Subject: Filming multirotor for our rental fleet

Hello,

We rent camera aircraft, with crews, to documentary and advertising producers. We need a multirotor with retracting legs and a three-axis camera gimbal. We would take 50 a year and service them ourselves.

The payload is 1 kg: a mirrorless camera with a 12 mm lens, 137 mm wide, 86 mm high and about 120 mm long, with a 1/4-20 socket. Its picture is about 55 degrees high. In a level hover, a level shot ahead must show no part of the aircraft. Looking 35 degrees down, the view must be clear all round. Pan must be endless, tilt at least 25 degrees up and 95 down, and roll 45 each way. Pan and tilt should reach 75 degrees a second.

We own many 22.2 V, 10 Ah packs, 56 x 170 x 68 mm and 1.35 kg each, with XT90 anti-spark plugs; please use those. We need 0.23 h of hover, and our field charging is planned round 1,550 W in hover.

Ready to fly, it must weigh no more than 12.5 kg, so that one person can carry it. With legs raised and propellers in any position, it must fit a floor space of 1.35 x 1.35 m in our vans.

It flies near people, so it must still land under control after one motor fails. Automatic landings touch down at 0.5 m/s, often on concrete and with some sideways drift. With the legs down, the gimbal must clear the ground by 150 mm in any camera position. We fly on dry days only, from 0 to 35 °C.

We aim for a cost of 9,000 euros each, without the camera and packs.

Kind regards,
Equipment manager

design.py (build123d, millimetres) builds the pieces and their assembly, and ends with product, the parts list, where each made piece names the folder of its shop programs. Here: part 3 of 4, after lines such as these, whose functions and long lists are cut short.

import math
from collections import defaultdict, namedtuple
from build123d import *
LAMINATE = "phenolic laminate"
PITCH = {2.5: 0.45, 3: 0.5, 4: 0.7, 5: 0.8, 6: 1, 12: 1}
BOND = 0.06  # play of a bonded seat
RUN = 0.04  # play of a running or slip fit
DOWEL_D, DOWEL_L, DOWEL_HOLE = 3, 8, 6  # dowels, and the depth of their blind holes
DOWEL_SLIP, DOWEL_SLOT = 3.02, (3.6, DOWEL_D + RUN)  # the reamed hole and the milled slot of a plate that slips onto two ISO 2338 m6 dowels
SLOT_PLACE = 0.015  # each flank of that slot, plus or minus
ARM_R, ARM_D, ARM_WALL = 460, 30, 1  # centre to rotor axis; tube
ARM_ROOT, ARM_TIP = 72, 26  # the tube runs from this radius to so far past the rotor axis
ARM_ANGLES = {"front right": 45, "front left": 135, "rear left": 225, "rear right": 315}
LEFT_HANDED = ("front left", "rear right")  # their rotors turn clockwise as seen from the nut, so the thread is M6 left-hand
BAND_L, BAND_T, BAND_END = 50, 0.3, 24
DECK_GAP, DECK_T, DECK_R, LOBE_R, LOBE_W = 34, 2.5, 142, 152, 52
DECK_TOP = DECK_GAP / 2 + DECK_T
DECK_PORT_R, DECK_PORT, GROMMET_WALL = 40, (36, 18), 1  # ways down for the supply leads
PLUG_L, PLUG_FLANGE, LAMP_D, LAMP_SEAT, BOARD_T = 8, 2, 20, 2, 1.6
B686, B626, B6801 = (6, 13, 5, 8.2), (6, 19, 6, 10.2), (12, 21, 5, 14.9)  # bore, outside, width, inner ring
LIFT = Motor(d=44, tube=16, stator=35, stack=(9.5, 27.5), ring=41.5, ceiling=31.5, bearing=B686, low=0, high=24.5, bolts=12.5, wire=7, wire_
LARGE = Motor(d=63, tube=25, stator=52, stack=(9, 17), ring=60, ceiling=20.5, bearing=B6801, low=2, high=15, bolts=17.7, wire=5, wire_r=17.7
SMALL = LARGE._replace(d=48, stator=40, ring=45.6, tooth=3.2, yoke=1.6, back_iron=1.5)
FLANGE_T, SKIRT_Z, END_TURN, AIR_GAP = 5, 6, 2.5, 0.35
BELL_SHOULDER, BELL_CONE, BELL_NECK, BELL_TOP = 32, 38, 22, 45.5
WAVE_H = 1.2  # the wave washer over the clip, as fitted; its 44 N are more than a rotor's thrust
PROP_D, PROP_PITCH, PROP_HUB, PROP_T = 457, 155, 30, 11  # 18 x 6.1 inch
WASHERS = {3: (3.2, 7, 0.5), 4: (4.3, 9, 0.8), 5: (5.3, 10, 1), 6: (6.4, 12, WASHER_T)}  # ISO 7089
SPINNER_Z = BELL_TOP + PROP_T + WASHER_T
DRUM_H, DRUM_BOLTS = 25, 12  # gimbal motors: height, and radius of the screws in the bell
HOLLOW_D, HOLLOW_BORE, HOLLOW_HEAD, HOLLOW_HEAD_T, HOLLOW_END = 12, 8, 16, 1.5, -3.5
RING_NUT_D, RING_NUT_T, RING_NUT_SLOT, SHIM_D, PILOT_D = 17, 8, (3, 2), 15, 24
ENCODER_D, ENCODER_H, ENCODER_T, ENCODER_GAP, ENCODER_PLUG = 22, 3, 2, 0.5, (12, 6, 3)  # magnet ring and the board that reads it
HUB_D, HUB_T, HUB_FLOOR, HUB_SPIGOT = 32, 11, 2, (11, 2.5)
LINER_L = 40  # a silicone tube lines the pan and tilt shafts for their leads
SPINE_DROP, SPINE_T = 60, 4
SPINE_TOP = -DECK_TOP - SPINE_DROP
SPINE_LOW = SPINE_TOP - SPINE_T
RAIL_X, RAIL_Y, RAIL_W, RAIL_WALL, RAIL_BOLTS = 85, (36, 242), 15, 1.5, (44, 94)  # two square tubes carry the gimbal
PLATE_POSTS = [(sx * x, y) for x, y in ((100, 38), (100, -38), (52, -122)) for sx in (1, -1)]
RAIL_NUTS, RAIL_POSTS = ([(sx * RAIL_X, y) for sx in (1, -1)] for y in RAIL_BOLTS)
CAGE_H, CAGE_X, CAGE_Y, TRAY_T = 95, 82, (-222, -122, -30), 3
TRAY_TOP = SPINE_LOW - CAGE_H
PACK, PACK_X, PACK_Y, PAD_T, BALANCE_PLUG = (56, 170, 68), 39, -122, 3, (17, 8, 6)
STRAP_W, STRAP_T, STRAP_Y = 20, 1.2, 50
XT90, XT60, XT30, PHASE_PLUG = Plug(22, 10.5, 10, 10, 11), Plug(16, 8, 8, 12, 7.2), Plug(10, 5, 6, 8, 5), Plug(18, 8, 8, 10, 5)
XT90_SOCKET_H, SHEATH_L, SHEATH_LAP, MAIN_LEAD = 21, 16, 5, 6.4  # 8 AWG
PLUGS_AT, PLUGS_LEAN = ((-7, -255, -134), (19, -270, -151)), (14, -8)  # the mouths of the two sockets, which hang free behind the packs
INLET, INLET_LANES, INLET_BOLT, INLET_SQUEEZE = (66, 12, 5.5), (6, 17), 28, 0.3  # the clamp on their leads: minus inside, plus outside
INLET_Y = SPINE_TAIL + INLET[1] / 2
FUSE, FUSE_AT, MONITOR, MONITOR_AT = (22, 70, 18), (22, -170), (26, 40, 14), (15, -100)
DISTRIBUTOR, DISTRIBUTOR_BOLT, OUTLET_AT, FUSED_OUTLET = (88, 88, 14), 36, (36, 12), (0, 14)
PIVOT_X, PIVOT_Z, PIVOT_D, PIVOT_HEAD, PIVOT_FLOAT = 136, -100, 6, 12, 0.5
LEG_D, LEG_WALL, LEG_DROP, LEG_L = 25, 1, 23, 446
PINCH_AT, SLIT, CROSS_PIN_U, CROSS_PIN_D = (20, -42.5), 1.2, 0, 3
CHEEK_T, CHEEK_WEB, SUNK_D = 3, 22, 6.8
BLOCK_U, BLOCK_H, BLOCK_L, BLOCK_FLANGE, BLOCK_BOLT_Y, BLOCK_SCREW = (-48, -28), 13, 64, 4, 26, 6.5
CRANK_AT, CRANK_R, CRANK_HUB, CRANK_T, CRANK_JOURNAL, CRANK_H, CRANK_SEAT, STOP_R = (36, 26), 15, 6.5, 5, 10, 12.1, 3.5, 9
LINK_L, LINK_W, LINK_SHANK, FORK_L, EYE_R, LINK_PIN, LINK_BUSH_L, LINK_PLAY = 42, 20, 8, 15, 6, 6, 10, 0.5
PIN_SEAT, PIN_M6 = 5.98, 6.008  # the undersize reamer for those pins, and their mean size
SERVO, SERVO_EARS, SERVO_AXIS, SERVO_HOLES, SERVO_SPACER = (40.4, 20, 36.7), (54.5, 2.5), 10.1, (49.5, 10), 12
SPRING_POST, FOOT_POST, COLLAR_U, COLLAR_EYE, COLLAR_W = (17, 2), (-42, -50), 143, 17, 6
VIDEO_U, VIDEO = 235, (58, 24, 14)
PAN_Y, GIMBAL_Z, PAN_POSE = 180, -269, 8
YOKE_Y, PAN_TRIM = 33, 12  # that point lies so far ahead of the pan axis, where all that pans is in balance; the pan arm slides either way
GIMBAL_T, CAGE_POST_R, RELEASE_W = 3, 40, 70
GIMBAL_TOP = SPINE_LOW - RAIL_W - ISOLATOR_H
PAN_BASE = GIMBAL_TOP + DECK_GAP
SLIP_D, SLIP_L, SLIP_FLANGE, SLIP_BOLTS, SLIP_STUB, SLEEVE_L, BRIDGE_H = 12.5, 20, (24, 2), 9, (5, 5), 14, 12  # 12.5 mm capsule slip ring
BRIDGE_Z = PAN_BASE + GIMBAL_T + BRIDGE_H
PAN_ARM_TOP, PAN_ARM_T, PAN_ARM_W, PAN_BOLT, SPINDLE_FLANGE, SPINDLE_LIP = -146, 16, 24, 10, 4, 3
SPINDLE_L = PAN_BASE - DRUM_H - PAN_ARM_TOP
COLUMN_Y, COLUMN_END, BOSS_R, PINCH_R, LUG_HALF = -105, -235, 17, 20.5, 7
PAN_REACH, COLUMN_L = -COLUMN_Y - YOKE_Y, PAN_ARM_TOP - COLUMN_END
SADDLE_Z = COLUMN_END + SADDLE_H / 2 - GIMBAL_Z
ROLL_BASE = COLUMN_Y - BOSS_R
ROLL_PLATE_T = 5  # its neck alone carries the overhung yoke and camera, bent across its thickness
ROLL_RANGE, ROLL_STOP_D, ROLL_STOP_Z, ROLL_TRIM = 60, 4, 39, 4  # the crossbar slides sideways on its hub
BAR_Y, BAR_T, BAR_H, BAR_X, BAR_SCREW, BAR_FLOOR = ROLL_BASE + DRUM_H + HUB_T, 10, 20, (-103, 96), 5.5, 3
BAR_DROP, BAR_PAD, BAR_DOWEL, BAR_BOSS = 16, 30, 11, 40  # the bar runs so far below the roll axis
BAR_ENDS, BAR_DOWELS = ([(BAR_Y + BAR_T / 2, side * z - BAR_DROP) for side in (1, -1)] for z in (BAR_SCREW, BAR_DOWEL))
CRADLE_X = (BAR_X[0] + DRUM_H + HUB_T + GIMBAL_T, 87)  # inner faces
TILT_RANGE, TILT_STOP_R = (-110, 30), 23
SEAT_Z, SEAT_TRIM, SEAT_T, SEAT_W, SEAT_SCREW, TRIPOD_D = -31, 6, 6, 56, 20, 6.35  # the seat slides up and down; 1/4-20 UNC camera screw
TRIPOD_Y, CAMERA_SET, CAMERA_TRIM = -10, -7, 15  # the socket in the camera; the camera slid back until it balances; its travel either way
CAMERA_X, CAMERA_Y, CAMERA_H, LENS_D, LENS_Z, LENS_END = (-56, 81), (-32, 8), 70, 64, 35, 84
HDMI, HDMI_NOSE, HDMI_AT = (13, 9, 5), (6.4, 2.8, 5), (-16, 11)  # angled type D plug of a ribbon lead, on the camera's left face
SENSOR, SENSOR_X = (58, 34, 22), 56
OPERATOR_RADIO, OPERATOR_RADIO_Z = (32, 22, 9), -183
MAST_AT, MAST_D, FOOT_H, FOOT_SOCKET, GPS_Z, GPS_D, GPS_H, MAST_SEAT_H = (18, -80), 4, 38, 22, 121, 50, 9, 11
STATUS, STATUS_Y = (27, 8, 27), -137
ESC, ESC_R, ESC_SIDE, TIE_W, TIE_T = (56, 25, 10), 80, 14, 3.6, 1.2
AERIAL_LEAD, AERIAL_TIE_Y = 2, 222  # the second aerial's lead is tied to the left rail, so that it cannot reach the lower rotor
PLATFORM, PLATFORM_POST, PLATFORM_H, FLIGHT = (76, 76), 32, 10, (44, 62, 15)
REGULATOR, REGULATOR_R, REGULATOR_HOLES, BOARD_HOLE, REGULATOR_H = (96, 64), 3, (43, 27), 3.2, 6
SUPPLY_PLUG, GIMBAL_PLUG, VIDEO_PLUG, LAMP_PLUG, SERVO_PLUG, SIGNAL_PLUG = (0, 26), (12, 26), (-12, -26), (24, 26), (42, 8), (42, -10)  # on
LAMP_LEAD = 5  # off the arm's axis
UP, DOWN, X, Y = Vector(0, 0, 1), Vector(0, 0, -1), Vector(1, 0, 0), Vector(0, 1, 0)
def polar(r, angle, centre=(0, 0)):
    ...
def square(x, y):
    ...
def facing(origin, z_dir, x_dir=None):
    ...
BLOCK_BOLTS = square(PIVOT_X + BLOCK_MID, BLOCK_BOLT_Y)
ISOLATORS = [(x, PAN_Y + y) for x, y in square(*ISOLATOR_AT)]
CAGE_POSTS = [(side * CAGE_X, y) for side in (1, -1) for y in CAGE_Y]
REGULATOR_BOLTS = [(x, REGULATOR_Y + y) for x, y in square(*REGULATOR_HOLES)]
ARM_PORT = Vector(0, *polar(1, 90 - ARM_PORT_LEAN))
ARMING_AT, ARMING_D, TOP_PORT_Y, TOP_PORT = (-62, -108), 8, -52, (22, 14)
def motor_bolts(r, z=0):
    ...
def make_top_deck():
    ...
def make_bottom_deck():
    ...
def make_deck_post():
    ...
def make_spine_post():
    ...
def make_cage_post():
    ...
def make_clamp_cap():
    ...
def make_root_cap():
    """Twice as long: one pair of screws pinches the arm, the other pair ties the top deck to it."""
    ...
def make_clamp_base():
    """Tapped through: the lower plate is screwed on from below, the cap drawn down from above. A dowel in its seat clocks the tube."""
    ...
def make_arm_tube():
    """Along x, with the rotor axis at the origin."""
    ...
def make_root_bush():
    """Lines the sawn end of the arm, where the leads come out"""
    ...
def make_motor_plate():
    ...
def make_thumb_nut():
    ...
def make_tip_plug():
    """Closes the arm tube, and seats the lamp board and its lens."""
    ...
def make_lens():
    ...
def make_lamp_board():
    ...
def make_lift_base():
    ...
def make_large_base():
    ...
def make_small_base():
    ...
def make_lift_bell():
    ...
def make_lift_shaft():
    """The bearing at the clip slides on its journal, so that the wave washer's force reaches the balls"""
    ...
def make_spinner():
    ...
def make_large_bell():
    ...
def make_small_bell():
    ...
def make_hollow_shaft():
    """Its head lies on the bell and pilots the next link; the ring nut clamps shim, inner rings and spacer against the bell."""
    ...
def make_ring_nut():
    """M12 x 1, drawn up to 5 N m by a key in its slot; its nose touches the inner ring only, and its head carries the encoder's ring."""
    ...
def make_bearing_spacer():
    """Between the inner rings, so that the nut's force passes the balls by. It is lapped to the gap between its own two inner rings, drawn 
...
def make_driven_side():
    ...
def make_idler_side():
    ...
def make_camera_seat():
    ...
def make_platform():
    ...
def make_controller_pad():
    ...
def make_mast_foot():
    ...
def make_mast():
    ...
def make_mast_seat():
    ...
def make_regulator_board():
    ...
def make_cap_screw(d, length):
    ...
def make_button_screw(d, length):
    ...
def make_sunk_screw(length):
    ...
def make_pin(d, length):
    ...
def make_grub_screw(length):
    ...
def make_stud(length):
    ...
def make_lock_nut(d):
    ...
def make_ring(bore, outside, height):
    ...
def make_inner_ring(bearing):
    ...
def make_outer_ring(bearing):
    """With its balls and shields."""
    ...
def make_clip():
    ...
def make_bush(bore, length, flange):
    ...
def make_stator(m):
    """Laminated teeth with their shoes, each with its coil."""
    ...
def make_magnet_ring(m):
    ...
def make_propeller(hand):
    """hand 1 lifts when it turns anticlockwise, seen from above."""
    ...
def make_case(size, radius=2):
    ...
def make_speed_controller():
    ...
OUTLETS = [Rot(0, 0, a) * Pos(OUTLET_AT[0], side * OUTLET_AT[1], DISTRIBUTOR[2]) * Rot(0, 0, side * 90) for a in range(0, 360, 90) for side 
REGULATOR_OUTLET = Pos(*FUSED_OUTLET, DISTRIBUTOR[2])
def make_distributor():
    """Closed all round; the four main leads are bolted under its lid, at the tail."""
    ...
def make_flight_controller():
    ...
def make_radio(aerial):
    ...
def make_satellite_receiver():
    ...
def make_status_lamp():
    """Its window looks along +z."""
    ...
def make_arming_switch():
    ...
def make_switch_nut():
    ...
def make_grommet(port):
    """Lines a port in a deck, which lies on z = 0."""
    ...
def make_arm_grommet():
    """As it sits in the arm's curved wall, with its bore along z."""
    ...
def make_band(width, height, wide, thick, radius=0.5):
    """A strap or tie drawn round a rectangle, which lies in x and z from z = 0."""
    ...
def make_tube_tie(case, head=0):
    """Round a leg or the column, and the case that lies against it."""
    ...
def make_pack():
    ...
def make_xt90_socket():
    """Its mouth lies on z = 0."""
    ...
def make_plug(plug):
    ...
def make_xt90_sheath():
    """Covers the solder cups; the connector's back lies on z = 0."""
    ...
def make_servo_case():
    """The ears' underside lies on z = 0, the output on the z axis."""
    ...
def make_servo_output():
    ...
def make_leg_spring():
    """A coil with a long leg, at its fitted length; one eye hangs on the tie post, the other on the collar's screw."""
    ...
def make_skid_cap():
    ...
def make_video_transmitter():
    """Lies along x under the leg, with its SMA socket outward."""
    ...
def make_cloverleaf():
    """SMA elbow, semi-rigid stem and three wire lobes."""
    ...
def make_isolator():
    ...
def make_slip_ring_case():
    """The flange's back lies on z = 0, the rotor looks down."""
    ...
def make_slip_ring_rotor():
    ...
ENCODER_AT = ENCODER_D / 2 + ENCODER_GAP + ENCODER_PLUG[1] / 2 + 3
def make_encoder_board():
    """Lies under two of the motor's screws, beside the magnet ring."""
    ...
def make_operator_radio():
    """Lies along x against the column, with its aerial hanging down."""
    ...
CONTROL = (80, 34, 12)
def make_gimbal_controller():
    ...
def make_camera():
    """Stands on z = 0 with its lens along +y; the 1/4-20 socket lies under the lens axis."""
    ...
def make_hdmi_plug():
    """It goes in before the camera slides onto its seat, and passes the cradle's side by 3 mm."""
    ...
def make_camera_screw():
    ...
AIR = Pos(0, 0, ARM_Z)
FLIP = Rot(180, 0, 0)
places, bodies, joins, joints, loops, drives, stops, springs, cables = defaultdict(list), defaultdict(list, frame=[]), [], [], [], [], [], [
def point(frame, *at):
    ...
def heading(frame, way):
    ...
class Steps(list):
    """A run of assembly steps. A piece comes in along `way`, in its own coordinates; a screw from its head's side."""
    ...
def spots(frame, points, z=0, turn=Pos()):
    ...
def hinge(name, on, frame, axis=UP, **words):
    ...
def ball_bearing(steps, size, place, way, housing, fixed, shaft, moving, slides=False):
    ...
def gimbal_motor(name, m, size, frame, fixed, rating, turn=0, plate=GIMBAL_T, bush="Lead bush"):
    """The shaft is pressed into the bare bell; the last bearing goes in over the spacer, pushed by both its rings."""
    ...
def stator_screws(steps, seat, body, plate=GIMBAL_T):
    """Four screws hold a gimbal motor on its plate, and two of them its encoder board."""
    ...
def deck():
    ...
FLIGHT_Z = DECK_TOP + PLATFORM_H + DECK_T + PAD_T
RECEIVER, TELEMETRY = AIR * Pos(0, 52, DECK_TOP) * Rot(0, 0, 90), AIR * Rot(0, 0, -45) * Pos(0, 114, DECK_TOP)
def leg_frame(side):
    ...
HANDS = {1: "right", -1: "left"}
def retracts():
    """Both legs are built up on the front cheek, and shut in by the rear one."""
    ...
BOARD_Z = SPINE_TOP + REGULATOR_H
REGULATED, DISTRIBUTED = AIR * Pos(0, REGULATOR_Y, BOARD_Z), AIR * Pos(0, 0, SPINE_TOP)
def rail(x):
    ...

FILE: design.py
def spine():
    steps = Steps()
    plate = steps.put("Spine plate", AIR * Pos(0, 0, SPINE_LOW))
    steps.put("Board spacer", *spots(AIR, REGULATOR_BOLTS, SPINE_TOP))
    steps.put("Regulator board", REGULATED)
    steps.put("Button screw M3x18", *spots(AIR, REGULATOR_BOLTS, BOARD_Z + BOARD_T))
    steps.put("Lock nut M3", *spots(AIR, REGULATOR_BOLTS, SPINE_LOW, FLIP))
    distributor = steps.put("Power distributor", DISTRIBUTED)
    steps.put("Button screw M3x10", *spots(AIR, square(DISTRIBUTOR_BOLT, DISTRIBUTOR_BOLT), SPINE_LOW, FLIP))
    steps.put("XT30 plug", DISTRIBUTED * REGULATOR_OUTLET, join=[(distributor, "press")])
    steps.put("Power monitor", *spots(AIR, square(*MONITOR_AT)[:2], SPINE_TOP), join=[(plate, "glue")])
    steps.put("Pack fuse", *spots(AIR, square(*FUSE_AT)[:2], SPINE_TOP), join=[(plate, "glue")])
    inlet, ears = AIR * Pos(0, INLET_Y, SPINE_TOP), [(INLET_BOLT, 0), (-INLET_BOLT, 0)]
    steps.put("Inlet bracket", inlet)
    steps.put("Inlet bracket", inlet * Pos(0, 0, 2 * INLET[2]) * FLIP, way=DOWN)
    steps.put("Cap screw M3x20", *spots(inlet, ears, 2 * INLET[2]))
    steps.put("Lock nut M3", *spots(inlet, ears, -SPINE_T, FLIP))
    for side, hand in HANDS.items():
        steps.group(f"{hand} rail", rail(side * RAIL_X), AIR, DOWN)
    steps.put("Button screw M3x10", *spots(AIR, RAIL_NUTS, SPINE_LOW - RAIL_WALL, FLIP))
    steps.put("Lock nut M3", *spots(AIR, RAIL_NUTS, SPINE_TOP))
    steps.group("retracts", retracts(), AIR, DOWN)
    steps.put("Button screw M4x16", *spots(AIR, BLOCK_BOLTS, SPINE_LOW - BLOCK_FLANGE, FLIP))
    steps.put("Washer M4", *spots(AIR, BLOCK_BOLTS, SPINE_TOP))
    steps.put("Lock nut M4", *spots(AIR, BLOCK_BOLTS, SPINE_TOP + WASHERS[4][2]))
    steps.put("Cage post", *spots(AIR, CAGE_POSTS, TRAY_TOP), way=DOWN)
    steps.put("Button screw M3x10", *spots(AIR, CAGE_POSTS, SPINE_TOP))
    return steps

PACK_END, PACK_TOP = PACK_Y - PACK[1] / 2, TRAY_TOP + PAD_T + PACK[2]
BALANCE_PLUGS = [AIR * facing((-58, PACK_END + 7, PACK_TOP + BALANCE_PLUG[0] / 2), X, UP), AIR * facing((26, PACK_END, PACK_TOP - 26), -Y, X) * Rot(0, 0, -50)]
HANGING = [AIR * Pos(*at) * Rot(0, lean, 0) * FLIP for at, lean in zip(PLUGS_AT, PLUGS_LEAN)]  # z points down the packs' leads


def packs():
    """The packs slide in from the tail, with the sockets swung aside on their leads."""
    steps, floor = Steps(), Steps()
    tray = floor.put("Battery tray", AIR * Pos(0, 0, TRAY_TOP - TRAY_T))
    floor.put("Battery pad", *spots(AIR, square(PACK_X, PACK_Y)[:2], TRAY_TOP), join=[(tray, "glue")])
    steps.group("tray", floor, AIR, DOWN)
    steps.put("Button screw M3x10", *spots(AIR, CAGE_POSTS, TRAY_TOP - TRAY_T, FLIP))
    for x, keeper in zip((-PACK_X, PACK_X), BALANCE_PLUGS):
        bay = AIR * Pos(x, PACK_Y, TRAY_TOP)
        pack = steps.put("Battery pack", bay * Pos(0, 0, PAD_T), way=-Y, travel=220)
        steps.put("Battery strap", *spots(bay, [(0, STRAP_Y), (0, -STRAP_Y)], -TRAY_T), join=[(pack, "tie"), (tray, "tie")], in_place="threaded")
        steps.put("Balance plug", keeper, join=[(pack, "glue")])
    return steps


PAN = AIR * Pos(0, PAN_Y, 0)
PANNED = PAN * Rot(0, 0, PAN_POSE)
GIMBAL = PANNED * Pos(0, YOKE_Y, GIMBAL_Z)
PAN_SEAT, ROLL_SEAT, TILT_SEAT = PAN * facing((0, 0, PAN_BASE), DOWN, -Y), GIMBAL * facing((0, ROLL_BASE, 0), Y, UP), GIMBAL * facing((BAR_X[0], 0, 0), X, -Y)
COLUMN = GIMBAL * facing((0, COLUMN_Y, COLUMN_END - GIMBAL_Z), Y, UP) * Rot(180, 0, 0)  # x up the column, -y to the right
OPERATOR_AT = COLUMN * Pos(OPERATOR_RADIO_Z - COLUMN_END, 0, 0)
MOUNTED = GIMBAL * Pos(0, CAMERA_SET, SEAT_Z)  # the camera


def pan_cage():
    steps, shaft = gimbal_motor("pan", LARGE, "Large motor", PAN_SEAT, "frame", (0.35, 0.6, 90), -PAN_POSE)
    steps.put("Release plate", PAN * Pos(0, 0, PAN_BASE))
    stator_screws(steps, PAN_SEAT, "frame")
    spindle = PANNED * Pos(0, 0, PAN_BASE - DRUM_H) * FLIP
    stem = steps.put("Pan spindle", spindle, body="pan")
    steps.put("Cable liner", spindle * Pos(0, 0, SPINDLE_L - LINER_L), body="pan", join=[(stem, "press")])
    steps.put("Button screw M3x8", *spots(spindle, motor_bolts(DRUM_BOLTS), SPINDLE_FLANGE), body="pan")
    steps.put("Deck post", *spots(PAN, CAGE_BOLTS, GIMBAL_TOP), way=DOWN)
    steps.put("Button screw M3x8", *spots(PAN, CAGE_BOLTS[1::2], PAN_BASE + GIMBAL_T))
    bridge, span = Steps(), PAN * Pos(0, 0, BRIDGE_Z) * Rot(0, 0, 45)
    bridge.put("Slip ring bridge", span)
    _, rotor = bridge.unit(span, ("Slip ring case", "frame"), ("Slip ring rotor", "pan"), way=DOWN)
    bridge.put("Cap screw M2.5x5", *spots(span, SLIP_SCREWS, -SLIP_FLANGE[1], FLIP))
    bridge.put("Drive sleeve", span * Pos(0, 0, -SLIP_FLANGE[1] - 0.5 - SLEEVE_L), body="pan", way=DOWN, join=[(rotor, "glue"), (shaft, "glue")])  # soft, so that no side load reaches the capsule
    steps.put("Bridge spacer", *spots(PAN, CAGE_BOLTS[::2], PAN_BASE + GIMBAL_T))
    steps.group("slip ring", bridge, PAN)
    steps.put("Button screw M3x25", *spots(PAN, CAGE_BOLTS[::2], BRIDGE_Z + GIMBAL_T))
    steps.put("Gimbal plate", PAN * Pos(0, 0, GIMBAL_TOP - GIMBAL_T), way=DOWN)
    steps.put("Button screw M3x8", *spots(PAN, CAGE_BOLTS, GIMBAL_TOP - GIMBAL_T, FLIP))
    hinge("pan", "frame", PANNED * Pos(0, 0, GIMBAL_Z))
    return steps


def cradle():
    steps, _ = gimbal_motor("tilt", SMALL, "Small motor", TILT_SEAT, "roll", (0.2, 0.4, 90))
    steps.put("Motor arm", GIMBAL * facing((BAR_X[0] - GIMBAL_T, 0, 0), X, Y), body="roll", way=DOWN)
    stator_screws(steps, TILT_SEAT, "roll")
    hub = steps.put("Motor hub", TILT_SEAT * Pos(0, 0, DRUM_H), body="tilt")
    steps.put("Cable liner", TILT_SEAT * Pos(0, 0, DRUM_H + HUB_T + HUB_SPIGOT[1] - LINER_L), body="tilt", join=[(hub, "press")])
    left, right = (GIMBAL * facing((x, 0, 0), X, Y) for x in (CRADLE_X[0] - GIMBAL_T, CRADLE_X[1]))
    steps.put("Driven side", left, body="tilt")
    steps.put("Button screw M3x18", *spots(left, motor_bolts(DRUM_BOLTS), GIMBAL_T), body="tilt")
    ends, washer = [(y, SEAT_Z - SEAT_T / 2) for y in (SEAT_SCREW, -SEAT_SCREW)], WASHERS[3][2]
    tray = steps.put("Camera seat", GIMBAL * Pos(0, 0, SEAT_Z), body="tilt", way=X)
    steps.put("Washer M3", *spots(left, ends, 0, FLIP), body="tilt")
    steps.put("Button screw M3x10", *spots(left, ends, -washer, FLIP), body="tilt")
    steps.put("Inertial sensor", GIMBAL * Pos(SENSOR_X, 0, SEAT_Z - SEAT_T) * FLIP, body="tilt", join=[(tray, "glue")])
    far = Steps()
    far.put("Idler side", right, body="tilt")
    stub = far.put("Idler stub", right * Pos(0, 0, GIMBAL_T), body="tilt")
    far.put("Washer M3", right * FLIP, body="tilt")
    far.put("Button screw M3x8", right * Pos(0, 0, -washer) * FLIP, body="tilt")
    pin = far.put("Threaded spacer M3x10", right * Pos(0, TILT_STOP_R, GIMBAL_T), body="tilt")
    far.put("Button screw M3x8", right * Pos(0, TILT_STOP_R, 0) * FLIP, body="tilt")
    steps.group("idler side", far, right)
    steps.put("Washer M3", *spots(right, ends, GIMBAL_T), body="tilt")
    steps.put("Button screw M3x10", *spots(right, ends, GIMBAL_T + washer), body="tilt")
    hinge("tilt", "roll", GIMBAL, X, range=list(TILT_RANGE))
    return steps, stub, pin


def yoke():
    back = GIMBAL * facing((0, ROLL_BASE, 0), -Y, X)
    steps, _ = gimbal_motor("roll", LARGE, "Large motor", ROLL_SEAT, "pan", (0.35, 0.6, 60), plate=ROLL_PLATE_T, bush="Long lead bush")
    hinge("roll", "pan", GIMBAL, Y, range=[-ROLL_RANGE, ROLL_RANGE])
    steps.put("Roll plate", back, body="pan")
    stator_screws(steps, ROLL_SEAT, "pan", ROLL_PLATE_T)
    saddle_at, post = GIMBAL * Pos(0, COLUMN_Y, SADDLE_Z), Steps()
    saddle = post.put("Saddle", saddle_at, body="pan")
    column = post.put("Column", COLUMN * Rot(90, 0, 0), body="pan", way=X, join=[(saddle, "clamp")])
    roll_pin = post.put("Roll stop pin", GIMBAL * facing((0, COLUMN_Y - 15, ROLL_STOP_Z), Y), body="pan", join=[(saddle, "press")])
    post.put("Cap screw M3x20", saddle_at * facing((-PINCH_R, -LUG_HALF, 0), -Y), body="pan")
    post.put("Lock nut M3", saddle_at * facing((-PINCH_R, LUG_HALF, 0), Y, UP), body="pan")
    steps.group("column", post, GIMBAL, Y)
    steps.put("Button screw M3x10", *spots(back, ROLL_PLATE_SCREWS, ROLL_PLATE_T), body="pan")
    steps.put("Gimbal controller", back * Pos(0, 0, ROLL_PLATE_T), body="pan")
    steps.put("Button screw M3x10", *spots(back, CONTROL_SCREWS, 0, FLIP), body="pan")
    radio = steps.put("Operator receiver", OPERATOR_AT * Pos(0, -(LEG_D + OPERATOR_RADIO[2]) / 2, 0), body="pan", way=-Y)
    steps.put("Column tie", OPERATOR_AT, body="pan", join=[(radio, "tie"), (column, "tie")], in_place="tied")
    steps.put("Motor hub", ROLL_SEAT * Pos(0, 0, DRUM_H), body="roll")
    bar, beam = GIMBAL * facing((0, BAR_Y, 0), Y, X), Steps()  # its y points down
    left, right = (GIMBAL * facing((x, 0, 0), X, Y) for x in BAR_X)
    crossbar = beam.put("Crossbar", bar, body="roll")
    beam.put("Dowel", *spots(left, BAR_DOWELS, DOWEL_L - GIMBAL_T, FLIP), *spots(right, BAR_DOWELS, GIMBAL_T - DOWEL_L), body="roll", join=[(crossbar, "press")])
    steps.group("crossbar", beam, bar)
    steps.put("Washer M3", *spots(bar, motor_bolts(DRUM_BOLTS), BAR_T), body="roll")
    steps.put("Button screw M3x25", *spots(bar, motor_bolts(DRUM_BOLTS), BAR_T + WASHERS[3][2]), body="roll")
    tilting, stub, tilt_pin = cradle()
    steps.group("cradle", tilting, GIMBAL, -X, 300)
    steps.put("Button screw M3x10", *spots(left, BAR_ENDS, -GIMBAL_T, FLIP), body="roll")
    idler = Steps()
    housing = idler.put("Idler housing", right * Pos(0, 0, GIMBAL_T), body="roll")
    ball_bearing(idler, 626, right * Pos(0, 0, GIMBAL_T), DOWN, housing, "roll", stub, "tilt")
    idler.put("Dowel", *spots(right, IDLER_DOWELS, DOWEL_L, FLIP), body="roll", join=[(housing, "press")])
    idler_arm = idler.put("Idler arm", right, body="roll", way=DOWN)
    idler.put("Button screw M3x8", *spots(right, IDLER_SCREWS, 0, FLIP), body="roll")
    steps.group("idler", idler, right)
    steps.put("Button screw M3x10", *spots(right, BAR_ENDS, GIMBAL_T), body="roll")
    stops.extend({"joint": "roll", "at": at, "between": [crossbar, roll_pin]} for at in (-ROLL_RANGE, ROLL_RANGE))
    stops.extend({"joint": "tilt", "at": at, "between": [tilt_pin, idler_arm]} for at in TILT_RANGE)
    return steps, column


def gimbal():
    steps, under, bolts = Steps(), PANNED * Pos(0, 0, PAN_ARM_TOP - PAN_ARM_T), [(0, PAN_BOLT), (0, -PAN_BOLT)]
    steps.group("pan cage", pan_cage(), AIR, DOWN)
    steps.put("Button screw M4x10", *spots(AIR, ISOLATORS, GIMBAL_TOP - GIMBAL_T, FLIP))
    hanging, column = yoke()
    pan_arm = steps.put("Pan arm", under * Pos(0, 0, PAN_ARM_T), body="pan", way=DOWN, join=[(column, "clamp")])
    steps.put("Washer M5", *spots(under, bolts, 0, FLIP), body="pan")
    steps.put("Cap screw M5x25", *spots(under, bolts, -WASHERS[5][2], FLIP), body="pan")
    steps.group("yoke", hanging, AIR, DOWN)
    steps.put("Cross pin", under * facing((-15, -PAN_REACH, PAN_ARM_T / 2), X), body="pan", join=[(pan_arm, "press")])
    steps.put("Cap screw M3x20", under * facing((LUG_HALF, -PAN_REACH - PINCH_R, PAN_ARM_T / 2), X), body="pan")
    steps.put("Lock nut M3", under * facing((-LUG_HALF, -PAN_REACH - PINCH_R, PAN_ARM_T / 2), -X, UP), body="pan")
    payload = Steps()
    camera = payload.put("Camera", MOUNTED, body="tilt")
    payload.put("HDMI plug", MOUNTED * facing((CAMERA_X[0], *HDMI_AT), -X, Y), body="tilt", join=[(camera, "press")])
    steps.group("camera", payload, GIMBAL, Y, 140)
    steps.put("Camera screw", MOUNTED * Pos(0, TRIPOD_Y, -SEAT_T) * FLIP, body="tilt")
    return steps


order = deck()
order.group("spine", spine(), AIR, DOWN)
order.put("Button screw M3x10", *spots(AIR, PLATE_POSTS, SPINE_LOW, FLIP))
order.put("Button screw M3x14", *spots(AIR, RAIL_POSTS, SPINE_LOW - RAIL_WALL, FLIP))
order.put("XT60 plug", *[DISTRIBUTED * outlet for outlet in OUTLETS], travel=15, join=[("Power distributor-1", "press")])
order.put("Rail tie", AIR * Pos(-RAIL_X, AERIAL_TIE_Y, SPINE_LOW - RAIL_W), join=[("Rail-2", "tie")], in_place="tied")
order.extend(gimbal())
order.extend(packs())
for k, mouth in enumerate(HANGING):
    pair = Steps()
    socket = pair.put("XT90 socket", mouth)
    pair.put("XT90 sheath", mouth * Pos(0, 0, -XT90_SOCKET_H) * FLIP, join=[(socket, "press")])
    plug = pair.put("XT90 plug", mouth, join=[(socket, "press")])
    pair.put("XT90 sheath", mouth * Pos(0, 0, XT90.grip), join=[(plug, "press")])
    order.group(f"battery plug {k + 1}", pair, AIR, -Y)

# Neighbouring rotors, and the two of one arm, turn opposite ways; every blade lifts upward.
BLADE_POSE = {"front right": (160, 20), "front left": (5, 25), "rear left": (15, 35), "rear right": (-15, -35)}
spin = {}
for name, angle in ARM_ANGLES.items():
    pod = AIR * Pos(*polar(ARM_R, angle), 0)
    for level, side, pose in zip(("upper", "lower"), (1, -1), BLADE_POSE[name]):
        rotor, seat = f"{name} {level} rotor", pod * (Pos() if side > 0 else FLIP) * Pos(0, 0, DECK_TOP)
        spin[rotor] = -side if name in LEFT_HANDED else side
        hub = pod * Pos(0, 0, side * (DECK_TOP + BELL_TOP + PROP_T / 2) - PROP_T / 2) * Rot(0, 0, pose)
        order.put("Propeller CCW" if spin[rotor] > 0 else "Propeller CW", hub, body=rotor, way=UP * side)
        order.put("Washer M6", seat * Pos(0, 0, BELL_TOP + PROP_T), body=rotor)
        order.put("Left-hand spinner nut" if name in LEFT_HANDED else "Spinner nut", seat * Pos(0, 0, SPINNER_Z), body=rotor)


# ---------------------------------------------------------------- Wiring
RED, DARK, GREY, WHITE = "#b8321c rubber", "black rubber", "grey rubber", "white rubber"


def way(frame, *stations, body="frame"):
    """Stations of a cable: (x, y, z) and its direction there, in the given frame."""
    return [[body, point(frame, *at), heading(frame, direction)] for at, direction in stations]


def cable(d, finish, *runs):
    cables.append({"d": d, "finish": finish, "through": [station for run in runs for station in run]})


ESC_Z, ESC_IN, ESC_OUT = (ESC[2] - DECK_GAP) / 2, ESC_R - ESC[0] / 2, ESC_R + ESC[0] / 2
SOCKETS_Z, PLUG_Z = FLIGHT_Z + FLIGHT[2] / 2, BOARD_T + 8  # the flight controller's sockets; the plugs on the regulator board
MAIN_Z, OUTLET_Z, SHEATH_OUT = SPINE_TOP + MONITOR[2] / 2, SPINE_TOP + DISTRIBUTOR[2] + XT60.grip, SHEATH_L - SHEATH_LAP
PHASES = 5.6  # three leads of 16 AWG

# Packs to their plugs; sockets through the clamp, plus by way of its fuse, and both through the monitor to the distributor: 8 AWG
for side, mouth in zip((-1, 1), HANGING):
    for pole, colour, lane in ((-1, DARK, INLET_LANES[0]), (1, RED, INLET_LANES[1])):
        x, sensed = side * pole * XT90.poles / 2, side * (MONITOR_AT[0] + pole * XT90.poles / 2)
        loop, outlet = ((-48, -246), -62) if side < 0 else ((36, -252), 52)
        cable(MAIN_LEAD, colour, way(mouth, ((x, 0, XT90.grip), UP), ((x, 0, XT90.grip + SHEATH_OUT + 1), UP)),
              way(AIR, ((loop[0] + pole * 2, loop[1] - pole * 4, TRAY_TOP - 18 - pole * 4), (side, 0.5, 0)), ((outlet + side * pole * 5, PACK_END - 24, TRAY_TOP + 2), (side * 0.2, 0.2, 1)),
                  ((outlet + side * (pole * 5 - 3), PACK_END, TRAY_TOP + 22), Y)))
        rise = way(mouth, ((x, 0, -XT90_SOCKET_H), DOWN), ((x, 0, -XT90_SOCKET_H - SHEATH_OUT - 1), DOWN))
        clamped = way(AIR, *[((side * lane, INLET_Y + end * INLET[1] / 2, SPINE_TOP + INLET[2]), Y) for end in (-1, 1)])
        monitor_in, monitor_out = (way(AIR, ((sensed, MONITOR_AT[1] + end * MONITOR[1] / 2, MAIN_Z), Y)) for end in (-1, 1))
        if pole > 0:
            back, front = (way(AIR, ((side * FUSE_AT[0], FUSE_AT[1] + end * FUSE[1] / 2, MAIN_Z), Y)) for end in (-1, 1))
            cable(MAIN_LEAD, colour, rise, clamped, back)
            cable(MAIN_LEAD, colour, front, monitor_in)
        else:
            cable(MAIN_LEAD, colour, rise, clamped, way(AIR, ((side * lane, FUSE_AT[1] + FUSE[1] / 2, MAIN_Z), Y)), monitor_in)
        cable(MAIN_LEAD, colour, monitor_out, way(AIR, ((sensed, -DISTRIBUTOR[1] / 2, MAIN_Z), Y)))
cable(2, DARK, way(BALANCE_PLUGS[0], ((-2, BALANCE_PLUG[1] / 2, 3), Y)), way(AIR, ((-46, PACK_END - 8, PACK_TOP - 6), (0.4, 0, -1)), ((-42, PACK_END, PACK_TOP - 18), Y)))
cable(2, WHITE, way(BALANCE_PLUGS[1], ((BALANCE_PLUG[0] / 2, 0, 3), X)), way(AIR, ((40, PACK_END - 5, PACK_TOP - 43), (1, 0, -1.2)), ((46, PACK_END, PACK_TOP - 49), Y)))

# Each speed controller: supply from its XT60 plug, three phases from its keyed plug to the motor, signal from the flight controller
for angle in range(0, 360, 90):
    for side in (1, -1):
        bay, y = AIR * Rot(0, 0, angle), side * ESC_SIDE
        for colour, pole in ((RED, 1), (DARK, -1)):
            lane = side * (8.5 + 3 * pole)
            cable(3.4, colour, way(bay, ((OUTLET_AT[0], side * (OUTLET_AT[1] + pole * XT60.poles / 2), OUTLET_Z), UP), ((DECK_PORT_R + 8, lane, -36), UP), ((DECK_PORT_R + 1, lane, -DECK_TOP), UP),
                                   ((ESC_IN, y + side * (3 * pole - 2), ESC_Z + 1), X)))
        pod, plug = AIR * Rot(0, 0, angle + 45 * side) * Pos(ARM_R, 0, 0), ESC_OUT + PHASE_PLUG.grip
        port, wire = ARM_PORT * side, (0, side * LIFT.wire_r)
        cable(PHASES, DARK, way(bay, ((plug, y, ESC_Z), X), ((plug + 11.5, y, 0), UP), ((plug, y, 11), -X), ((ESC_IN, y, 11), -X), ((38, side * 28, 8), Y * side)),
              way(pod, ((ARM_ROOT - ARM_R + 4, 0, 5 * side), X), ((-30, 0, 4 * side), X), ((-12, 0, 2 * side), X), (tuple(port * (ARM_D / 2 - 2.5)), port), ((*wire, side * DECK_GAP / 2), UP * side),
                  ((*wire, side * (DECK_TOP + LIFT.stack[0] - END_TURN)), UP * side)))
for side in (1, -1):
    socket = lambda x, end: ((side * x, end * (FLIGHT[1] / 2 - 2), SOCKETS_Z), Y * -end)
    top = ESC[2] - DECK_GAP / 2
    for end in (1, -1):
        cable(1.5, GREY, way(AIR, ((side * 72, end * 6, top), UP), ((side * 72, end * 8, DECK_TOP + 4), UP), ((side * 44, end * 48, SOCKETS_Z + 2), (-side, end * 0.3, 0)), socket(15, end)))
    cable(1.5, GREY, way(AIR, ((side * 6, 74, top), UP), ((side * 6, 74, DECK_TOP + 8), UP), ((side * 6, 56, SOCKETS_Z), -Y), socket(6, 1)))
    cable(1.5, GREY, way(AIR, ((side * 4, -68, top), UP), ((side * 3, -53, 14), UP), ((side * 3, -52, DECK_TOP + 8), UP), socket(6, -1)))

# Avionics
cable(3, DARK, way(AIR, ((MAST_AT[0] + 14, MAST_AT[1], GPS_Z), DOWN), ((MAST_AT[0] + 24, MAST_AT[1], GPS_Z - 40), DOWN), ((MAST_AT[0] + 12, MAST_AT[1] + 6, 58), (-0.2, 0.3, -1)), ((12, -29, SOCKETS_Z), Y)))
cable(2, GREY, way(AIR, ((STATUS[0] / 2, STATUS_Y, 2), X), ((21, STATUS_Y + 8, 6), Y), ((0, -100, 6), Y), ((0, -66, 6), Y), ((0, -55, DECK_TOP + 2), UP), ((-3, -29, SOCKETS_Z), Y)))
cable(1.5, GREY, way(AIR, ((*ARMING_AT, DECK_TOP - 14), DOWN), ((-52, -100, -2), (1, 1, 0)), ((-10, -66, 4), (1, 1, 0.3)), ((-1, -50, DECK_TOP + 2), UP), ((-4, -29, SOCKETS_Z), Y)))
cable(1.5, GREY, way(RECEIVER, ((0, -21, 6), -Y), ((-6, -28, 14), (-0.5, 0, 1))), way(AIR, ((13, 29, SOCKETS_Z), -Y)))
cable(1.5, GREY, way(TELEMETRY, ((0, -21, 6), -Y), ((0, -50, 18), -Y)), way(AIR, ((14, 29, SOCKETS_Z), -Y)))
cable(AERIAL_LEAD, DARK, way(RECEIVER, ((0, 21, 6), Y)), way(AIR, ((-18, 76, DECK_TOP + 5), (0.5, 0.6, -0.6)), ((-14, 78, 6), (0, -0.5, -1)), ((-5, 50, 0), (0.3, -1, -0.3)), ((-4, 37, -DECK_TOP), DOWN), ((-50, 60, -42), (-1, 1, -0.3)),
                                                       ((-74, 116, SPINE_TOP + 5), Y), ((-RAIL_X, 160, SPINE_LOW + 1), Y), ((-RAIL_X, 232, SPINE_LOW + 1.2), Y), ((-84, 258, -112), DOWN), ((-84, 258, -146), DOWN)))  # the receiver's second aerial hangs clear of the frame
for side in (1, -1):
    cable(2.5, GREY, way(AIR, ((side * MONITOR_AT[0], MONITOR_AT[1] + 10, SPINE_TOP + MONITOR[2]), UP), ((side * 6, -62, -38), (0, 1, 0.6)), ((side * 1.5, -37, -DECK_TOP), UP), ((side * 1.5, -40, 2), (0, -0.4, 1)),
                         ((side * 7, TOP_PORT_Y, DECK_TOP), UP), ((side * 4, -29, SOCKETS_Z), Y)))
for colour, x in ((RED, -XT30.poles / 2), (DARK, XT30.poles / 2)):
    cable(2.5, colour, way(DISTRIBUTED * REGULATOR_OUTLET, ((x, 0, XT30.grip), UP), ((x, 16, XT30.grip + 14), Y)),
          way(REGULATED, ((x, SUPPLY_PLUG[1] - 14, PLUG_Z + 18), Y), ((SUPPLY_PLUG[0] + x, SUPPLY_PLUG[1], PLUG_Z), DOWN)))

# Retract servos: supply and signal from the regulator board, which takes the signal round the deck's edge; lamps through the arms
for side in (1, -1):
    cable(3.5, DARK, way(AIR, ((side * FLIGHT[0] / 2, 0, SOCKETS_Z), X * side), ((side * 70, 0, DECK_TOP + 8), X * side), ((side * 136, 0, DECK_TOP + 5), X * side), ((side * 152, 0, 0), DOWN),
                         ((side * 136, 0, -DECK_TOP - 5), X * -side), ((side * 66, 48, -40), (-side, 1, -0.2))), way(REGULATED, ((side * SIGNAL_PLUG[0], SIGNAL_PLUG[1], PLUG_Z), DOWN)))
    cable(3, DARK, way(REGULATED, ((side * SERVO_PLUG[0], SERVO_PLUG[1], PLUG_Z), UP)),
          way(AIR, ((side * 56, 84, -50), (side, -0.3, 0)), ((side * 110, 60, -64), (side, -0.3, -0.3)), ((side * (PIVOT_X + CRANK_AT[0] + SERVO_AXIS - SERVO[0]), 56, PIVOT_Z + CRANK_AT[1]), X * side)))
for angle in ARM_ANGLES.values():
    sx, sy = (math.copysign(1, v) for v in polar(1, angle))
    port = (sx * 8, DECK_PORT_R - 5) if sy > 0 else (sx * (DECK_PORT_R - 5), 0)
    cable(2, GREY, way(REGULATED, ((sx * LAMP_PLUG[0], sy * LAMP_PLUG[1], PLUG_Z), UP)), way(AIR, ((sx * 24, 58 if sy > 0 else 30, -36), -Y), ((*port, -DECK_TOP), UP), ((sx * 32, sy * 30, 0), (sx, sy, 0))),
          way(AIR * Rot(0, 0, angle), ((ARM_ROOT + 4, LAMP_LEAD, 0), X), ((ARM_R + 12, LAMP_LEAD, 0), X), ((ARM_R + ARM_TIP + PLUG_FLANGE - LAMP_SEAT - BOARD_T, LAMP_LEAD, 0), X)))


def encoder_lead(seat, body, end, plate=GIMBAL_T):
    """From an end of the encoder board's socket."""
    return way(seat, ((end * ENCODER_PLUG[0] / 2, ENCODER_AT, -plate - ENCODER_T - ENCODER_PLUG[2] + 0.5), (-end, 0, 0.6)), body=body)


SLIP_TOP, CONTROL_Y, BEYOND = BRIDGE_Z + SLIP_L, ROLL_BASE - ROLL_PLATE_T - 8, BAR_X[0] - GIMBAL_T
cable(4, DARK, way(REGULATED, ((*GIMBAL_PLUG, PLUG_Z), UP)), way(AIR, ((11, 122, -48), Y), ((0, PAN_Y - 15, -50), Y), ((0, PAN_Y, SLIP_TOP), DOWN)))
cable(1.5, GREY, way(AIR, ((5, 29, SOCKETS_Z), Y), ((0, 72, DECK_TOP + 6), (0, 0.3, -1)), ((0, 56, 2), (0, -1, -0.6)), ((0, 44, -DECK_TOP), DOWN), ((-6, 66, -36), Y), ((-1, PAN_Y - 15, -46), Y), ((0, PAN_Y + 3, SLIP_TOP), DOWN)))
cable(2, DARK, way(PAN, ((0, -3, SLIP_TOP), UP), ((0, -11, SLIP_TOP + 8), -Y), ((0, -LARGE.wire_r - 2, SLIP_TOP), DOWN), ((0, -LARGE.wire_r - 2, BRIDGE_Z), DOWN), ((0, -LARGE.wire_r, PAN_BASE + GIMBAL_T), DOWN),
                   ((0, -LARGE.wire_r, PAN_BASE - LARGE.stack[0] + END_TURN), DOWN)))
cable(1.5, GREY, way(PAN, ((-3, 2, SLIP_TOP), UP), ((-10, 9, SLIP_TOP + 7), (-1, 1, 0)), ((-17, 16, BRIDGE_Z), DOWN)), encoder_lead(PAN_SEAT, "frame", -1))
cable(4, DARK, way(PANNED, ((0, 0, BRIDGE_Z - SLIP_FLANGE[1] - SLIP_STUB[1]), DOWN), ((0, 0, PAN_ARM_TOP - PAN_ARM_T - 2), DOWN), ((14, -4, -177), (1, -0.5, 0)), ((42, -40, -155), (0.3, -1, 0.2)),
                   ((32, -84, -166), (-0.7, -0.3, -0.6)), ((14, YOKE_Y + ROLL_BASE - ROLL_PLATE_T, -206), (0, -0.2, -1)), body="pan"), way(GIMBAL, ((24, CONTROL_Y - 6, CONTROL[1] / 2), DOWN), body="pan"))
cable(1.5, GREY, way(OPERATOR_AT, ((-OPERATOR_RADIO[0] / 2, -LEG_D / 2 - 6, 7), -X), body="pan"), way(GIMBAL, ((22, COLUMN_Y - 16, SADDLE_Z + 4), (0.2, -0.4, -1)), ((30, CONTROL_Y - 6, CONTROL[1] / 2), DOWN), body="pan"))
cable(2, DARK, way(GIMBAL, ((0, CONTROL_Y, CONTROL[1] / 2 - 0.5), Y), ((0, ROLL_BASE - 1, LARGE.wire_r), Y), ((0, ROLL_BASE + LARGE.stack[0] - END_TURN, LARGE.wire_r), Y), body="pan"))
cable(1.5, GREY, way(GIMBAL, ((20, CONTROL_Y - 6, -CONTROL[1] / 2), DOWN), ((19, CONTROL_Y, -CONTROL[1] / 2 - 6), Y), body="pan"), encoder_lead(ROLL_SEAT, "pan", -1, ROLL_PLATE_T))
SENSOR_END, UNDER_SEAT = SENSOR_X - SENSOR[0] / 2, SEAT_Z - SEAT_T - 8
for d, x, ending in ((2, -8, way(GIMBAL, ((BEYOND - 6, -25, 0), Y), ((BEYOND, -SMALL.wire_r, 0), X), ((BAR_X[0] + SMALL.stack[0] - END_TURN, -SMALL.wire_r, 0), X), body="roll")),
                     (1.5, 0, way(GIMBAL, ((BEYOND - 4, -27, -BAR_DROP), Y), body="roll") + encoder_lead(TILT_SEAT, "roll", 1)),
                     (2.5, 8, way(GIMBAL, ((BEYOND - 4, -27, 4), Y), ((BEYOND - 8, -7, 0), Y), ((BEYOND - 1, 0, 0), X), body="roll")
                      + way(GIMBAL, ((CRADLE_X[0] - 1, 0, 0), X), ((CRADLE_X[0] + 4.5, 5, -2), (0, 1, -0.4)), ((CRADLE_X[0] + 5, 33, SEAT_Z - 2), DOWN), ((CRADLE_X[0] + 22, 18, UNDER_SEAT), (1, -0.4, 0)),
                            ((SENSOR_END, 10, UNDER_SEAT), X), body="tilt"))):
    lane = x / 4  # the loop is 115 mm long; full roll needs 80
    cable(d, DARK, way(GIMBAL, ((-CONTROL[0] / 2, CONTROL_Y - 6, x), -X), ((lane - 55, CONTROL_Y, -26), (0, 0.4, -1)), body="pan"),
          way(GIMBAL, ((lane - 44, COLUMN_Y - 5, -48), (0.5, 1, 0)), ((lane - 36, BAR_Y - 5, -31), UP), ((-52, BAR_Y - 4, lane - BAR_DROP), -X), ((BEYOND + 3, BAR_Y - 4, lane - BAR_DROP), -X),
              ((BEYOND - 5, BAR_Y + 4, lane - BAR_DROP), Y), body="roll"), ending)
cable(1, DARK, way(MOUNTED, ((CAMERA_X[0] - 3, HDMI_AT[0] - HDMI[0] / 2, HDMI_AT[1]), -Y), body="tilt"),
      way(GIMBAL, ((CAMERA_X[0] - 3, -SEAT_W / 2 - 14, SEAT_Z), DOWN), ((CAMERA_X[0] + 10, -18, UNDER_SEAT), (1, 1, 0)), ((-16, 4, UNDER_SEAT), X), ((SENSOR_END, 4, UNDER_SEAT), X), body="tilt"))  # the video signal, by a ribbon

# Video transmitter: supply, and the signal from the slip ring, with a service loop at the left leg's pivot
under = -(LEG_D + VIDEO[2]) / 2
for d, z, start in ((2.5, -0.9, way(REGULATED, ((*VIDEO_PLUG, PLUG_Z), UP), ((-28, VIDEO_PLUG[1] - 3, PLUG_Z + 14), -X))),
                    (1.5, 1.3, way(AIR, ((-3, PAN_Y, SLIP_TOP), UP), ((-8, PAN_Y - 15, -50), -Y), ((-56, 70, -46), (-0.4, -1, 0))))):
    cable(d, DARK, start, way(AIR, ((z - 64, 16, -56), (-0.2, -1, 0)), ((-108, -27, z - 64), (-1, 0, -0.4)), ((-132 - z, -32, -100), DOWN)),
          way(leg_frame(-1), ((44, z - 12, -27), X), ((100, -COLLAR_GUIDE, z), X), ((COLLAR_U + 6, -COLLAR_GUIDE, z), X), ((COLLAR_U + 30, -15, z), X), ((VIDEO_U - VIDEO[0] / 2, under, z), X), body="left leg"))


def copies(piece, shape):
    return [place * shape for place in places[piece]]


if __name__ == "__main__":
    assembly = Compound(children=[
        *copies("Bottom deck", make_bottom_deck()),  # Bottom deck
        *copies("Top deck", make_top_deck()),  # Top deck
        *copies("Arm tube", make_arm_tube()),  # Arm tube
        *copies("Motor plate", make_motor_plate()),  # Motor plate
        *copies("Spine plate", make_spine_plate()),  # Spine plate
        *copies("Battery tray", make_battery_tray()),  # Battery tray
        *copies("Platform", make_platform()),  # Platform
        *copies("Mast", make_mast()),  # Mast
        *copies("Leg tube", make_leg_tube()),  # Leg tube
        *copies("Skid", make_skid()),  # Skid
        *copies("Gimbal plate", make_gimbal_plate()),  # Gimbal plate
        *copies("Release plate", make_release_plate()),  # Release plate
        *copies("Column", make_column()),  # Column
        *copies("Motor arm", make_motor_arm()),  # Motor arm
        *copies("Idler arm", make_idler_arm()),  # Idler arm
        *copies("Driven side", make_driven_side()),  # Driven side
        *copies("Idler side", make_idler_side()),  # Idler side
        *copies("Cage post", make_cage_post()),  # Cage post
        *copies("Deck post", make_deck_post()),  # Deck post
        *copies("Spine post", make_spine_post()),  # Spine post

        *copies("Clamp cap", make_clamp_cap()),  # Clamp cap
        *copies("Root cap", make_root_cap()),  # Root cap
        *copies("Roll plate", make_roll_plate()),  # Roll plate
        *copies("Rail", make_rail()),  # Rail
        *copies("Slip ring bridge", make_slip_ring_bridge()),  # Slip ring bridge
        *copies("Clamp base", make_clamp_base()),  # Clamp base
        *copies("Lift motor base", make_lift_base()),  # Lift motor base
        *copies("Lift motor bell", make_lift_bell()),  # Lift motor bell
        *copies("Large motor base", make_large_base()),  # Large motor base
        *copies("Large motor bell", make_large_bell()),  # Large motor bell
        *copies("Small motor base", make_small_base()),  # Small motor base
        *copies("Small motor bell", make_small_bell()),  # Small motor bell
        *copies("Motor hub", make_motor_hub()),  # Motor hub
        *copies("Cheek", make_cheek()),  # Cheek
        *copies("Retract block", make_retract_block()),  # Retract block
        *copies("Leg holder", make_leg_holder()),  # Leg holder
        *copies("Crank", make_crank()),  # Crank
        *copies("Idler crank", make_idler_crank()),  # Idler crank
        *copies("Link", make_link()),  # Link
        *copies("Pan arm", make_pan_arm()),  # Pan arm
        *copies("Saddle", make_saddle()),  # Saddle
        *copies("Crossbar", make_crossbar()),  # Crossbar
        *copies("Idler housing", make_idler_housing()),  # Idler housing
        *copies("Camera seat", make_camera_seat()),  # Camera seat
        *copies("Mast foot", make_mast_foot()),  # Mast foot
        *copies("Mast seat", make_mast_seat()),  # Mast seat
        *copies("Spinner nut", make_spinner()),  # Spinner nut
        *copies("Left-hand spinner nut", make_spinner()),  # Left-hand spinner nut
        *copies("Thumb nut", make_thumb_nut()),  # Thumb nut
        *copies("Ring nut", make_ring_nut()),  # Ring nut
        *copies("Bearing spacer", make_bearing_spacer()),  # Bearing spacer
        *copies("Pan spindle", make_pan_spindle()),  # Pan spindle
        *copies("Lift motor shaft", make_lift_shaft()),  # Lift motor shaft
        *copies("Left-hand motor shaft", make_lift_shaft()),  # Left-hand motor shaft
        *copies("Hollow shaft", make_hollow_shaft()),  # Hollow shaft
        *copies("Pivot pin", make_pivot_pin()),  # Pivot pin
        *copies("Idler stub", make_idler_stub()),  # Idler stub
        *copies("Battery pad", make_battery_pad()),  # Battery pad
        *copies("Controller pad", make_controller_pad()),  # Controller pad
        *copies("Tip plug", make_tip_plug()),  # Tip plug
        *copies("Root bush", make_root_bush()),  # Root bush
        *copies("T-joint", make_tee()),  # T-joint
        *copies("Spring collar", make_spring_collar()),  # Spring collar
        *copies("Inlet bracket", make_inlet_bracket()),  # Inlet bracket
        *copies("Green lens", make_lens()),  # Green lens
        *copies("Red lens", make_lens()),  # Red lens
        *copies("Lamp board", make_lamp_board()),  # Lamp board
        *copies("Regulator board", make_regulator_board()),  # Regulator board
        *copies("Lift motor stator", make_stator(LIFT)),  # Lift motor stator
        *copies("Lift motor magnet ring", make_magnet_ring(LIFT)),  # Lift motor magnet ring
        *copies("Large motor stator", make_stator(LARGE)),  # Large motor stator
        *copies("Large motor magnet ring", make_magnet_ring(LARGE)),  # Large motor magnet ring
        *copies("Small motor stator", make_stator(SMALL)),  # Small motor stator
        *copies("Small motor magnet ring", make_magnet_ring(SMALL)),  # Small motor magnet ring
        *copies("Bearing 686 outer", make_outer_ring(B686)),  # Bearing 686 outer
        *copies("Bearing 686 inner", make_inner_ring(B686)),  # Bearing 686 inner
        *copies("Bearing 6801 outer", make_outer_ring(B6801)),  # Bearing 6801 outer
        *copies("Bearing 6801 inner", make_inner_ring(B6801)),  # Bearing 6801 inner
        *copies("Bearing 626 outer", make_outer_ring(B626)),  # Bearing 626 outer
        *copies("Bearing 626 inner", make_inner_ring(B626)),  # Bearing 626 inner
        *copies("Propeller CCW", make_propeller(1)),  # Propeller CCW
        *copies("Propeller CW", make_propeller(-1)),  # Propeller CW
        *copies("Speed controller", make_speed_controller()),  # Speed controller
        *copies("Battery pack", make_pack()),  # Battery pack
        *copies("Battery strap", make_band(PACK[0], PACK[2] + PAD_T + TRAY_T, STRAP_W, STRAP_T)),  # Battery strap
        *copies("Balance plug", make_case(BALANCE_PLUG, 1)),  # Balance plug
        *copies("XT90 socket", make_xt90_socket()),  # XT90 socket
        *copies("XT90 plug", make_plug(XT90)),  # XT90 plug
        *copies("XT90 sheath", make_xt90_sheath()),  # XT90 sheath
        *copies("XT60 plug", make_plug(XT60)),  # XT60 plug
        *copies("XT30 plug", make_plug(XT30)),  # XT30 plug
        *copies("Phase plug", make_plug(PHASE_PLUG)),  # Phase plug
        *copies("Power distributor", make_distributor()),  # Power distributor
        *copies("Flight controller", make_flight_controller()),  # Flight controller
        *copies("Power monitor", make_case(MONITOR)),  # Power monitor
        *copies("Control receiver", make_radio(78)),  # Control receiver
        *copies("Telemetry radio", make_radio(28)),  # Telemetry radio
        *copies("Satellite receiver", make_satellite_receiver()),  # Satellite receiver
        *copies("Status lamp", make_status_lamp()),  # Status lamp
        *copies("Arming switch", make_arming_switch()),  # Arming switch
        *copies("Switch nut", make_switch_nut()),  # Switch nut
        *copies("Pack fuse", make_case(FUSE, 4)),  # Pack fuse
        *copies("Video transmitter", make_video_transmitter()),  # Video transmitter
        *copies("Cloverleaf aerial", make_cloverleaf()),  # Cloverleaf aerial
        *copies("Servo case", make_servo_case()),  # Servo case
        *copies("Servo output", make_servo_output()),  # Servo output
        *copies("Leg spring", make_leg_spring()),  # Leg spring
        *copies("Skid cap", make_skid_cap()),  # Skid cap
        *copies("Pivot bush", make_bush(PIVOT_D, 6, 12)),  # Pivot bush
        *copies("Crank bush", make_bush(CRANK_JOURNAL, CHEEK_T + 1, 18)),  # Crank bush
        *copies("Link bush", make_ring(PIN_M6 + RUN, LINK_PIN + 2, LINK_BUSH_L)),  # Link bush
        *copies("Link pin", make_pin(PIN_M6, LINK_W)),  # Link pin
        *copies("Crank pin", make_pin(PIN_M6, 30)),  # Crank pin
        *copies("Isolator", make_isolator()),  # Isolator
        *copies("Slip ring case", make_slip_ring_case()),  # Slip ring case
        *copies("Slip ring rotor", make_slip_ring_rotor()),  # Slip ring rotor
        *copies("Drive sleeve", make_ring(SLIP_STUB[0] + BOND, HOLLOW_BORE - BOND, SLEEVE_L)),  # Drive sleeve
        *copies("Cable liner", make_ring(SLIP_STUB[0], HOLLOW_BORE, LINER_L)),  # Cable liner
        *copies("Encoder ring", make_ring(RING_NUT_D + BOND, ENCODER_D, ENCODER_H)),  # Encoder ring
        *copies("Encoder board", make_encoder_board()),  # Encoder board
        *copies("Operator receiver", make_operator_radio()),  # Operator receiver
        *copies("Gimbal controller", make_gimbal_controller()),  # Gimbal controller
        *copies("Inertial sensor", make_case(SENSOR)),  # Inertial sensor
        *copies("Camera", make_camera()),  # Camera
        *copies("HDMI plug", make_hdmi_plug()),  # HDMI plug
        *copies("Camera screw", make_camera_screw()),  # Camera screw
        *copies("Nose sleeve", make_ring(ARM_D + BOND, ARM_D + 2 * BAND_T, BAND_L)),  # Nose sleeve
        *copies("Controller tie", make_band(2 * ESC_SIDE + ESC[1], ESC[2] + DECK_T, TIE_W, TIE_T)),  # Controller tie
        *copies("Leg tie", make_tube_tie(VIDEO)),  # Leg tie
        *copies("Column tie", make_tube_tie(OPERATOR_RADIO, 90)),  # Column tie
        *copies("Rail tie", make_band(RAIL_W, RAIL_W + AERIAL_LEAD, TIE_W, TIE_T)),  # Rail tie
        *copies("Top grommet", make_grommet(TOP_PORT)),  # Top grommet
        *copies("Port grommet", make_grommet(DECK_PORT)),  # Port grommet
        *copies("Arm grommet", make_arm_grommet()),  # Arm grommet
        *copies("Phase bush", make_ring(6, LIFT.wire - BOND, FLANGE_T + DECK_T)),  # Phase bush
        *copies("Lead bush", make_ring(4.1, LARGE.wire - BOND, FLANGE_T + GIMBAL_T)),  # Lead bush
        *copies("Long lead bush", make_ring(4.1, LARGE.wire - BOND, FLANGE_T + ROLL_PLATE_T)),  # Long lead bush
        *copies("Wave washer", make_ring(6.4, 9, WAVE_H)),  # Wave washer
        *copies("Shim ring", make_ring(HOLLOW_D + 0.1, SHIM_D, 0.5)),  # Shim ring
        *copies("Servo spacer", make_ring(3, 6, SERVO_SPACER)),  # Servo spacer
        *copies("Bridge spacer", make_ring(3.2, 6, BRIDGE_H)),  # Bridge spacer
        *copies("Board spacer", make_ring(3.2, 6, REGULATOR_H)),  # Board spacer
        *copies("Threaded spacer M3x10", make_ring(3, 6, PLATFORM_H)),  # Threaded spacer M3x10
        *copies("Stud M3x35", make_stud(35)),  # Stud M3x35
        *copies("Cross pin", make_pin(CROSS_PIN_D, 30)),  # Cross pin
        *copies("Roll stop pin", make_pin(ROLL_STOP_D, 40)),  # Roll stop pin
        *copies("Dowel", make_pin(DOWEL_D, DOWEL_L)),  # Dowel
        *copies("E-clip", make_clip()),  # E-clip
        *copies("Washer M3", make_ring(*WASHERS[3])),  # Washer M3
        *copies("Washer M4", make_ring(*WASHERS[4])),  # Washer M4
        *copies("Washer M5", make_ring(*WASHERS[5])),  # Washer M5
        *copies("Washer M6", make_ring(*WASHERS[6])),  # Washer M6
        *copies("Lock nut M3", make_lock_nut(3)),  # Lock nut M3
        *copies("Lock nut M4", make_lock_nut(4)),  # Lock nut M4
        *copies("Countersunk screw M3x8", make_sunk_screw(8)),  # Countersunk screw M3x8
        *copies("Grub screw M3x8", make_grub_screw(8)),  # Grub screw M3x8
        *copies("Button screw M3x6", make_button_screw(3, 6)),  # Button screw M3x6
        *copies("Button screw M3x8", make_button_screw(3, 8)),  # Button screw M3x8
        *copies("Button screw M3x10", make_button_screw(3, 10)),  # Button screw M3x10
        *copies("Button screw M3x12", make_button_screw(3, 12)),  # Button screw M3x12
        *copies("Button screw M3x14", make_button_screw(3, 14)),  # Button screw M3x14
        *copies("Button screw M3x16", make_button_screw(3, 16)),  # Button screw M3x16
        *copies("Button screw M3x18", make_button_screw(3, 18)),  # Button screw M3x18
        *copies("Button screw M3x25", make_button_screw(3, 25)),  # Button screw M3x25
        *copies("Button screw M3x35", make_button_screw(3, 35)),  # Button screw M3x35
        *copies("Button screw M4x8", make_button_screw(4, 8)),  # Button screw M4x8
        *copies("Button screw M4x10", make_button_screw(4, 10)),  # Button screw M4x10
        *copies("Button screw M4x16", make_button_screw(4, 16)),  # Button screw M4x16
        *copies("Cap screw M2.5x5", make_cap_screw(2.5, 5)),  # Cap screw M2.5x5
        *copies("Cap screw M3x16", make_cap_screw(3, 16)),  # Cap screw M3x16
        *copies("Cap screw M3x20", make_cap_screw(3, 20)),  # Cap screw M3x20
        *copies("Cap screw M3x25", make_cap_screw(3, 25)),  # Cap screw M3x25
        *copies("Cap screw M5x25", make_cap_screw(5, 25)),  # Cap screw M5x25
    ])

    def made(folder, material, finish, **words):
        return {"folder": folder, "material": material, "finish": finish, **words}

    def bought(name, material, finish, grams, **words):
        return {"bought": name, "material": material, "finish": finish, "grams": grams, **words}

    def thread(male, d, start, end, pitch=None):
        return {"male": male, "d": d, "pitch": pitch or PITCH[d], "from": list(start), "to": list(end)}

    def arm_tolerances(seat_z, bores, *dowels):
        return {"datums": [[BAR_Y + BAR_T / 2, -BAR_DROP, seat_z], *([*at, GIMBAL_T / 2] for at in bores)],
                "features": [{"at": [x + side * DOWEL_SLOT[1] / 2, y, GIMBAL_T / 2], "place": SLOT_PLACE} for _, (x, y) in dowels for side in (1, -1)]}

    CARBON, ALLOY, BLACK, STAINLESS = "#1b1b1d plastic", "aluminium 6061-T6", "black anodised", "stainless steel 303"
    SERVO_NAME, SLIP_RING = "hobby servo standard 65 g, digital, metal gears 300:1, 7.4 V, 270 deg, 3.2 N m", "capsule slip ring 12.5 mm, flange 24, 18 ways, 2 A"
    LIFT_KIT = "frameless outrunner motor 3518, 12 slots 14 poles, 340 KV, 22.2 V, 20 A, 32 A peak"
    LARGE_KIT = "frameless gimbal motor 5208, 12 slots 14 poles, 10 ohm, 22.2 V, 0.35 N m"
    SMALL_KIT = "frameless gimbal motor 4008, 12 slots 14 poles, 10 ohm, 22.2 V, 0.2 N m"
    ENCODER = "absolute magnetic ring encoder, 14 bit, 5 V 0.1 W: ring 17 x 22 x 3 and board for a 25 mm screw square"
    turns = lambda n: {rotor: 360 * n * way for rotor, way in spin.items()}

    product = {
        "name": "Coaxial X8 filming multirotor with retracting legs and three-axis gimbal",
        "yearly": 50,
        "pieces": {
            "Bottom deck": made("bottom_deck", LAMINATE, CARBON),
            "Top deck": made("top_deck", LAMINATE, CARBON),
            "Arm tube": made("arm_tube", ALLOY, BLACK),
            "Motor plate": made("motor_plate", LAMINATE, CARBON),
            "Spine plate": made("spine_plate", LAMINATE, CARBON),
            "Battery tray": made("battery_tray", LAMINATE, CARBON),
            "Platform": made("platform", LAMINATE, CARBON),
            "Mast": made("mast", LAMINATE, CARBON),
            "Leg tube": made("leg_tube", ALLOY, BLACK),
            "Skid": made("skid", ALLOY, BLACK),
            "Gimbal plate": made("gimbal_plate", ALLOY, BLACK),
            "Release plate": made("release_plate", ALLOY, BLACK),
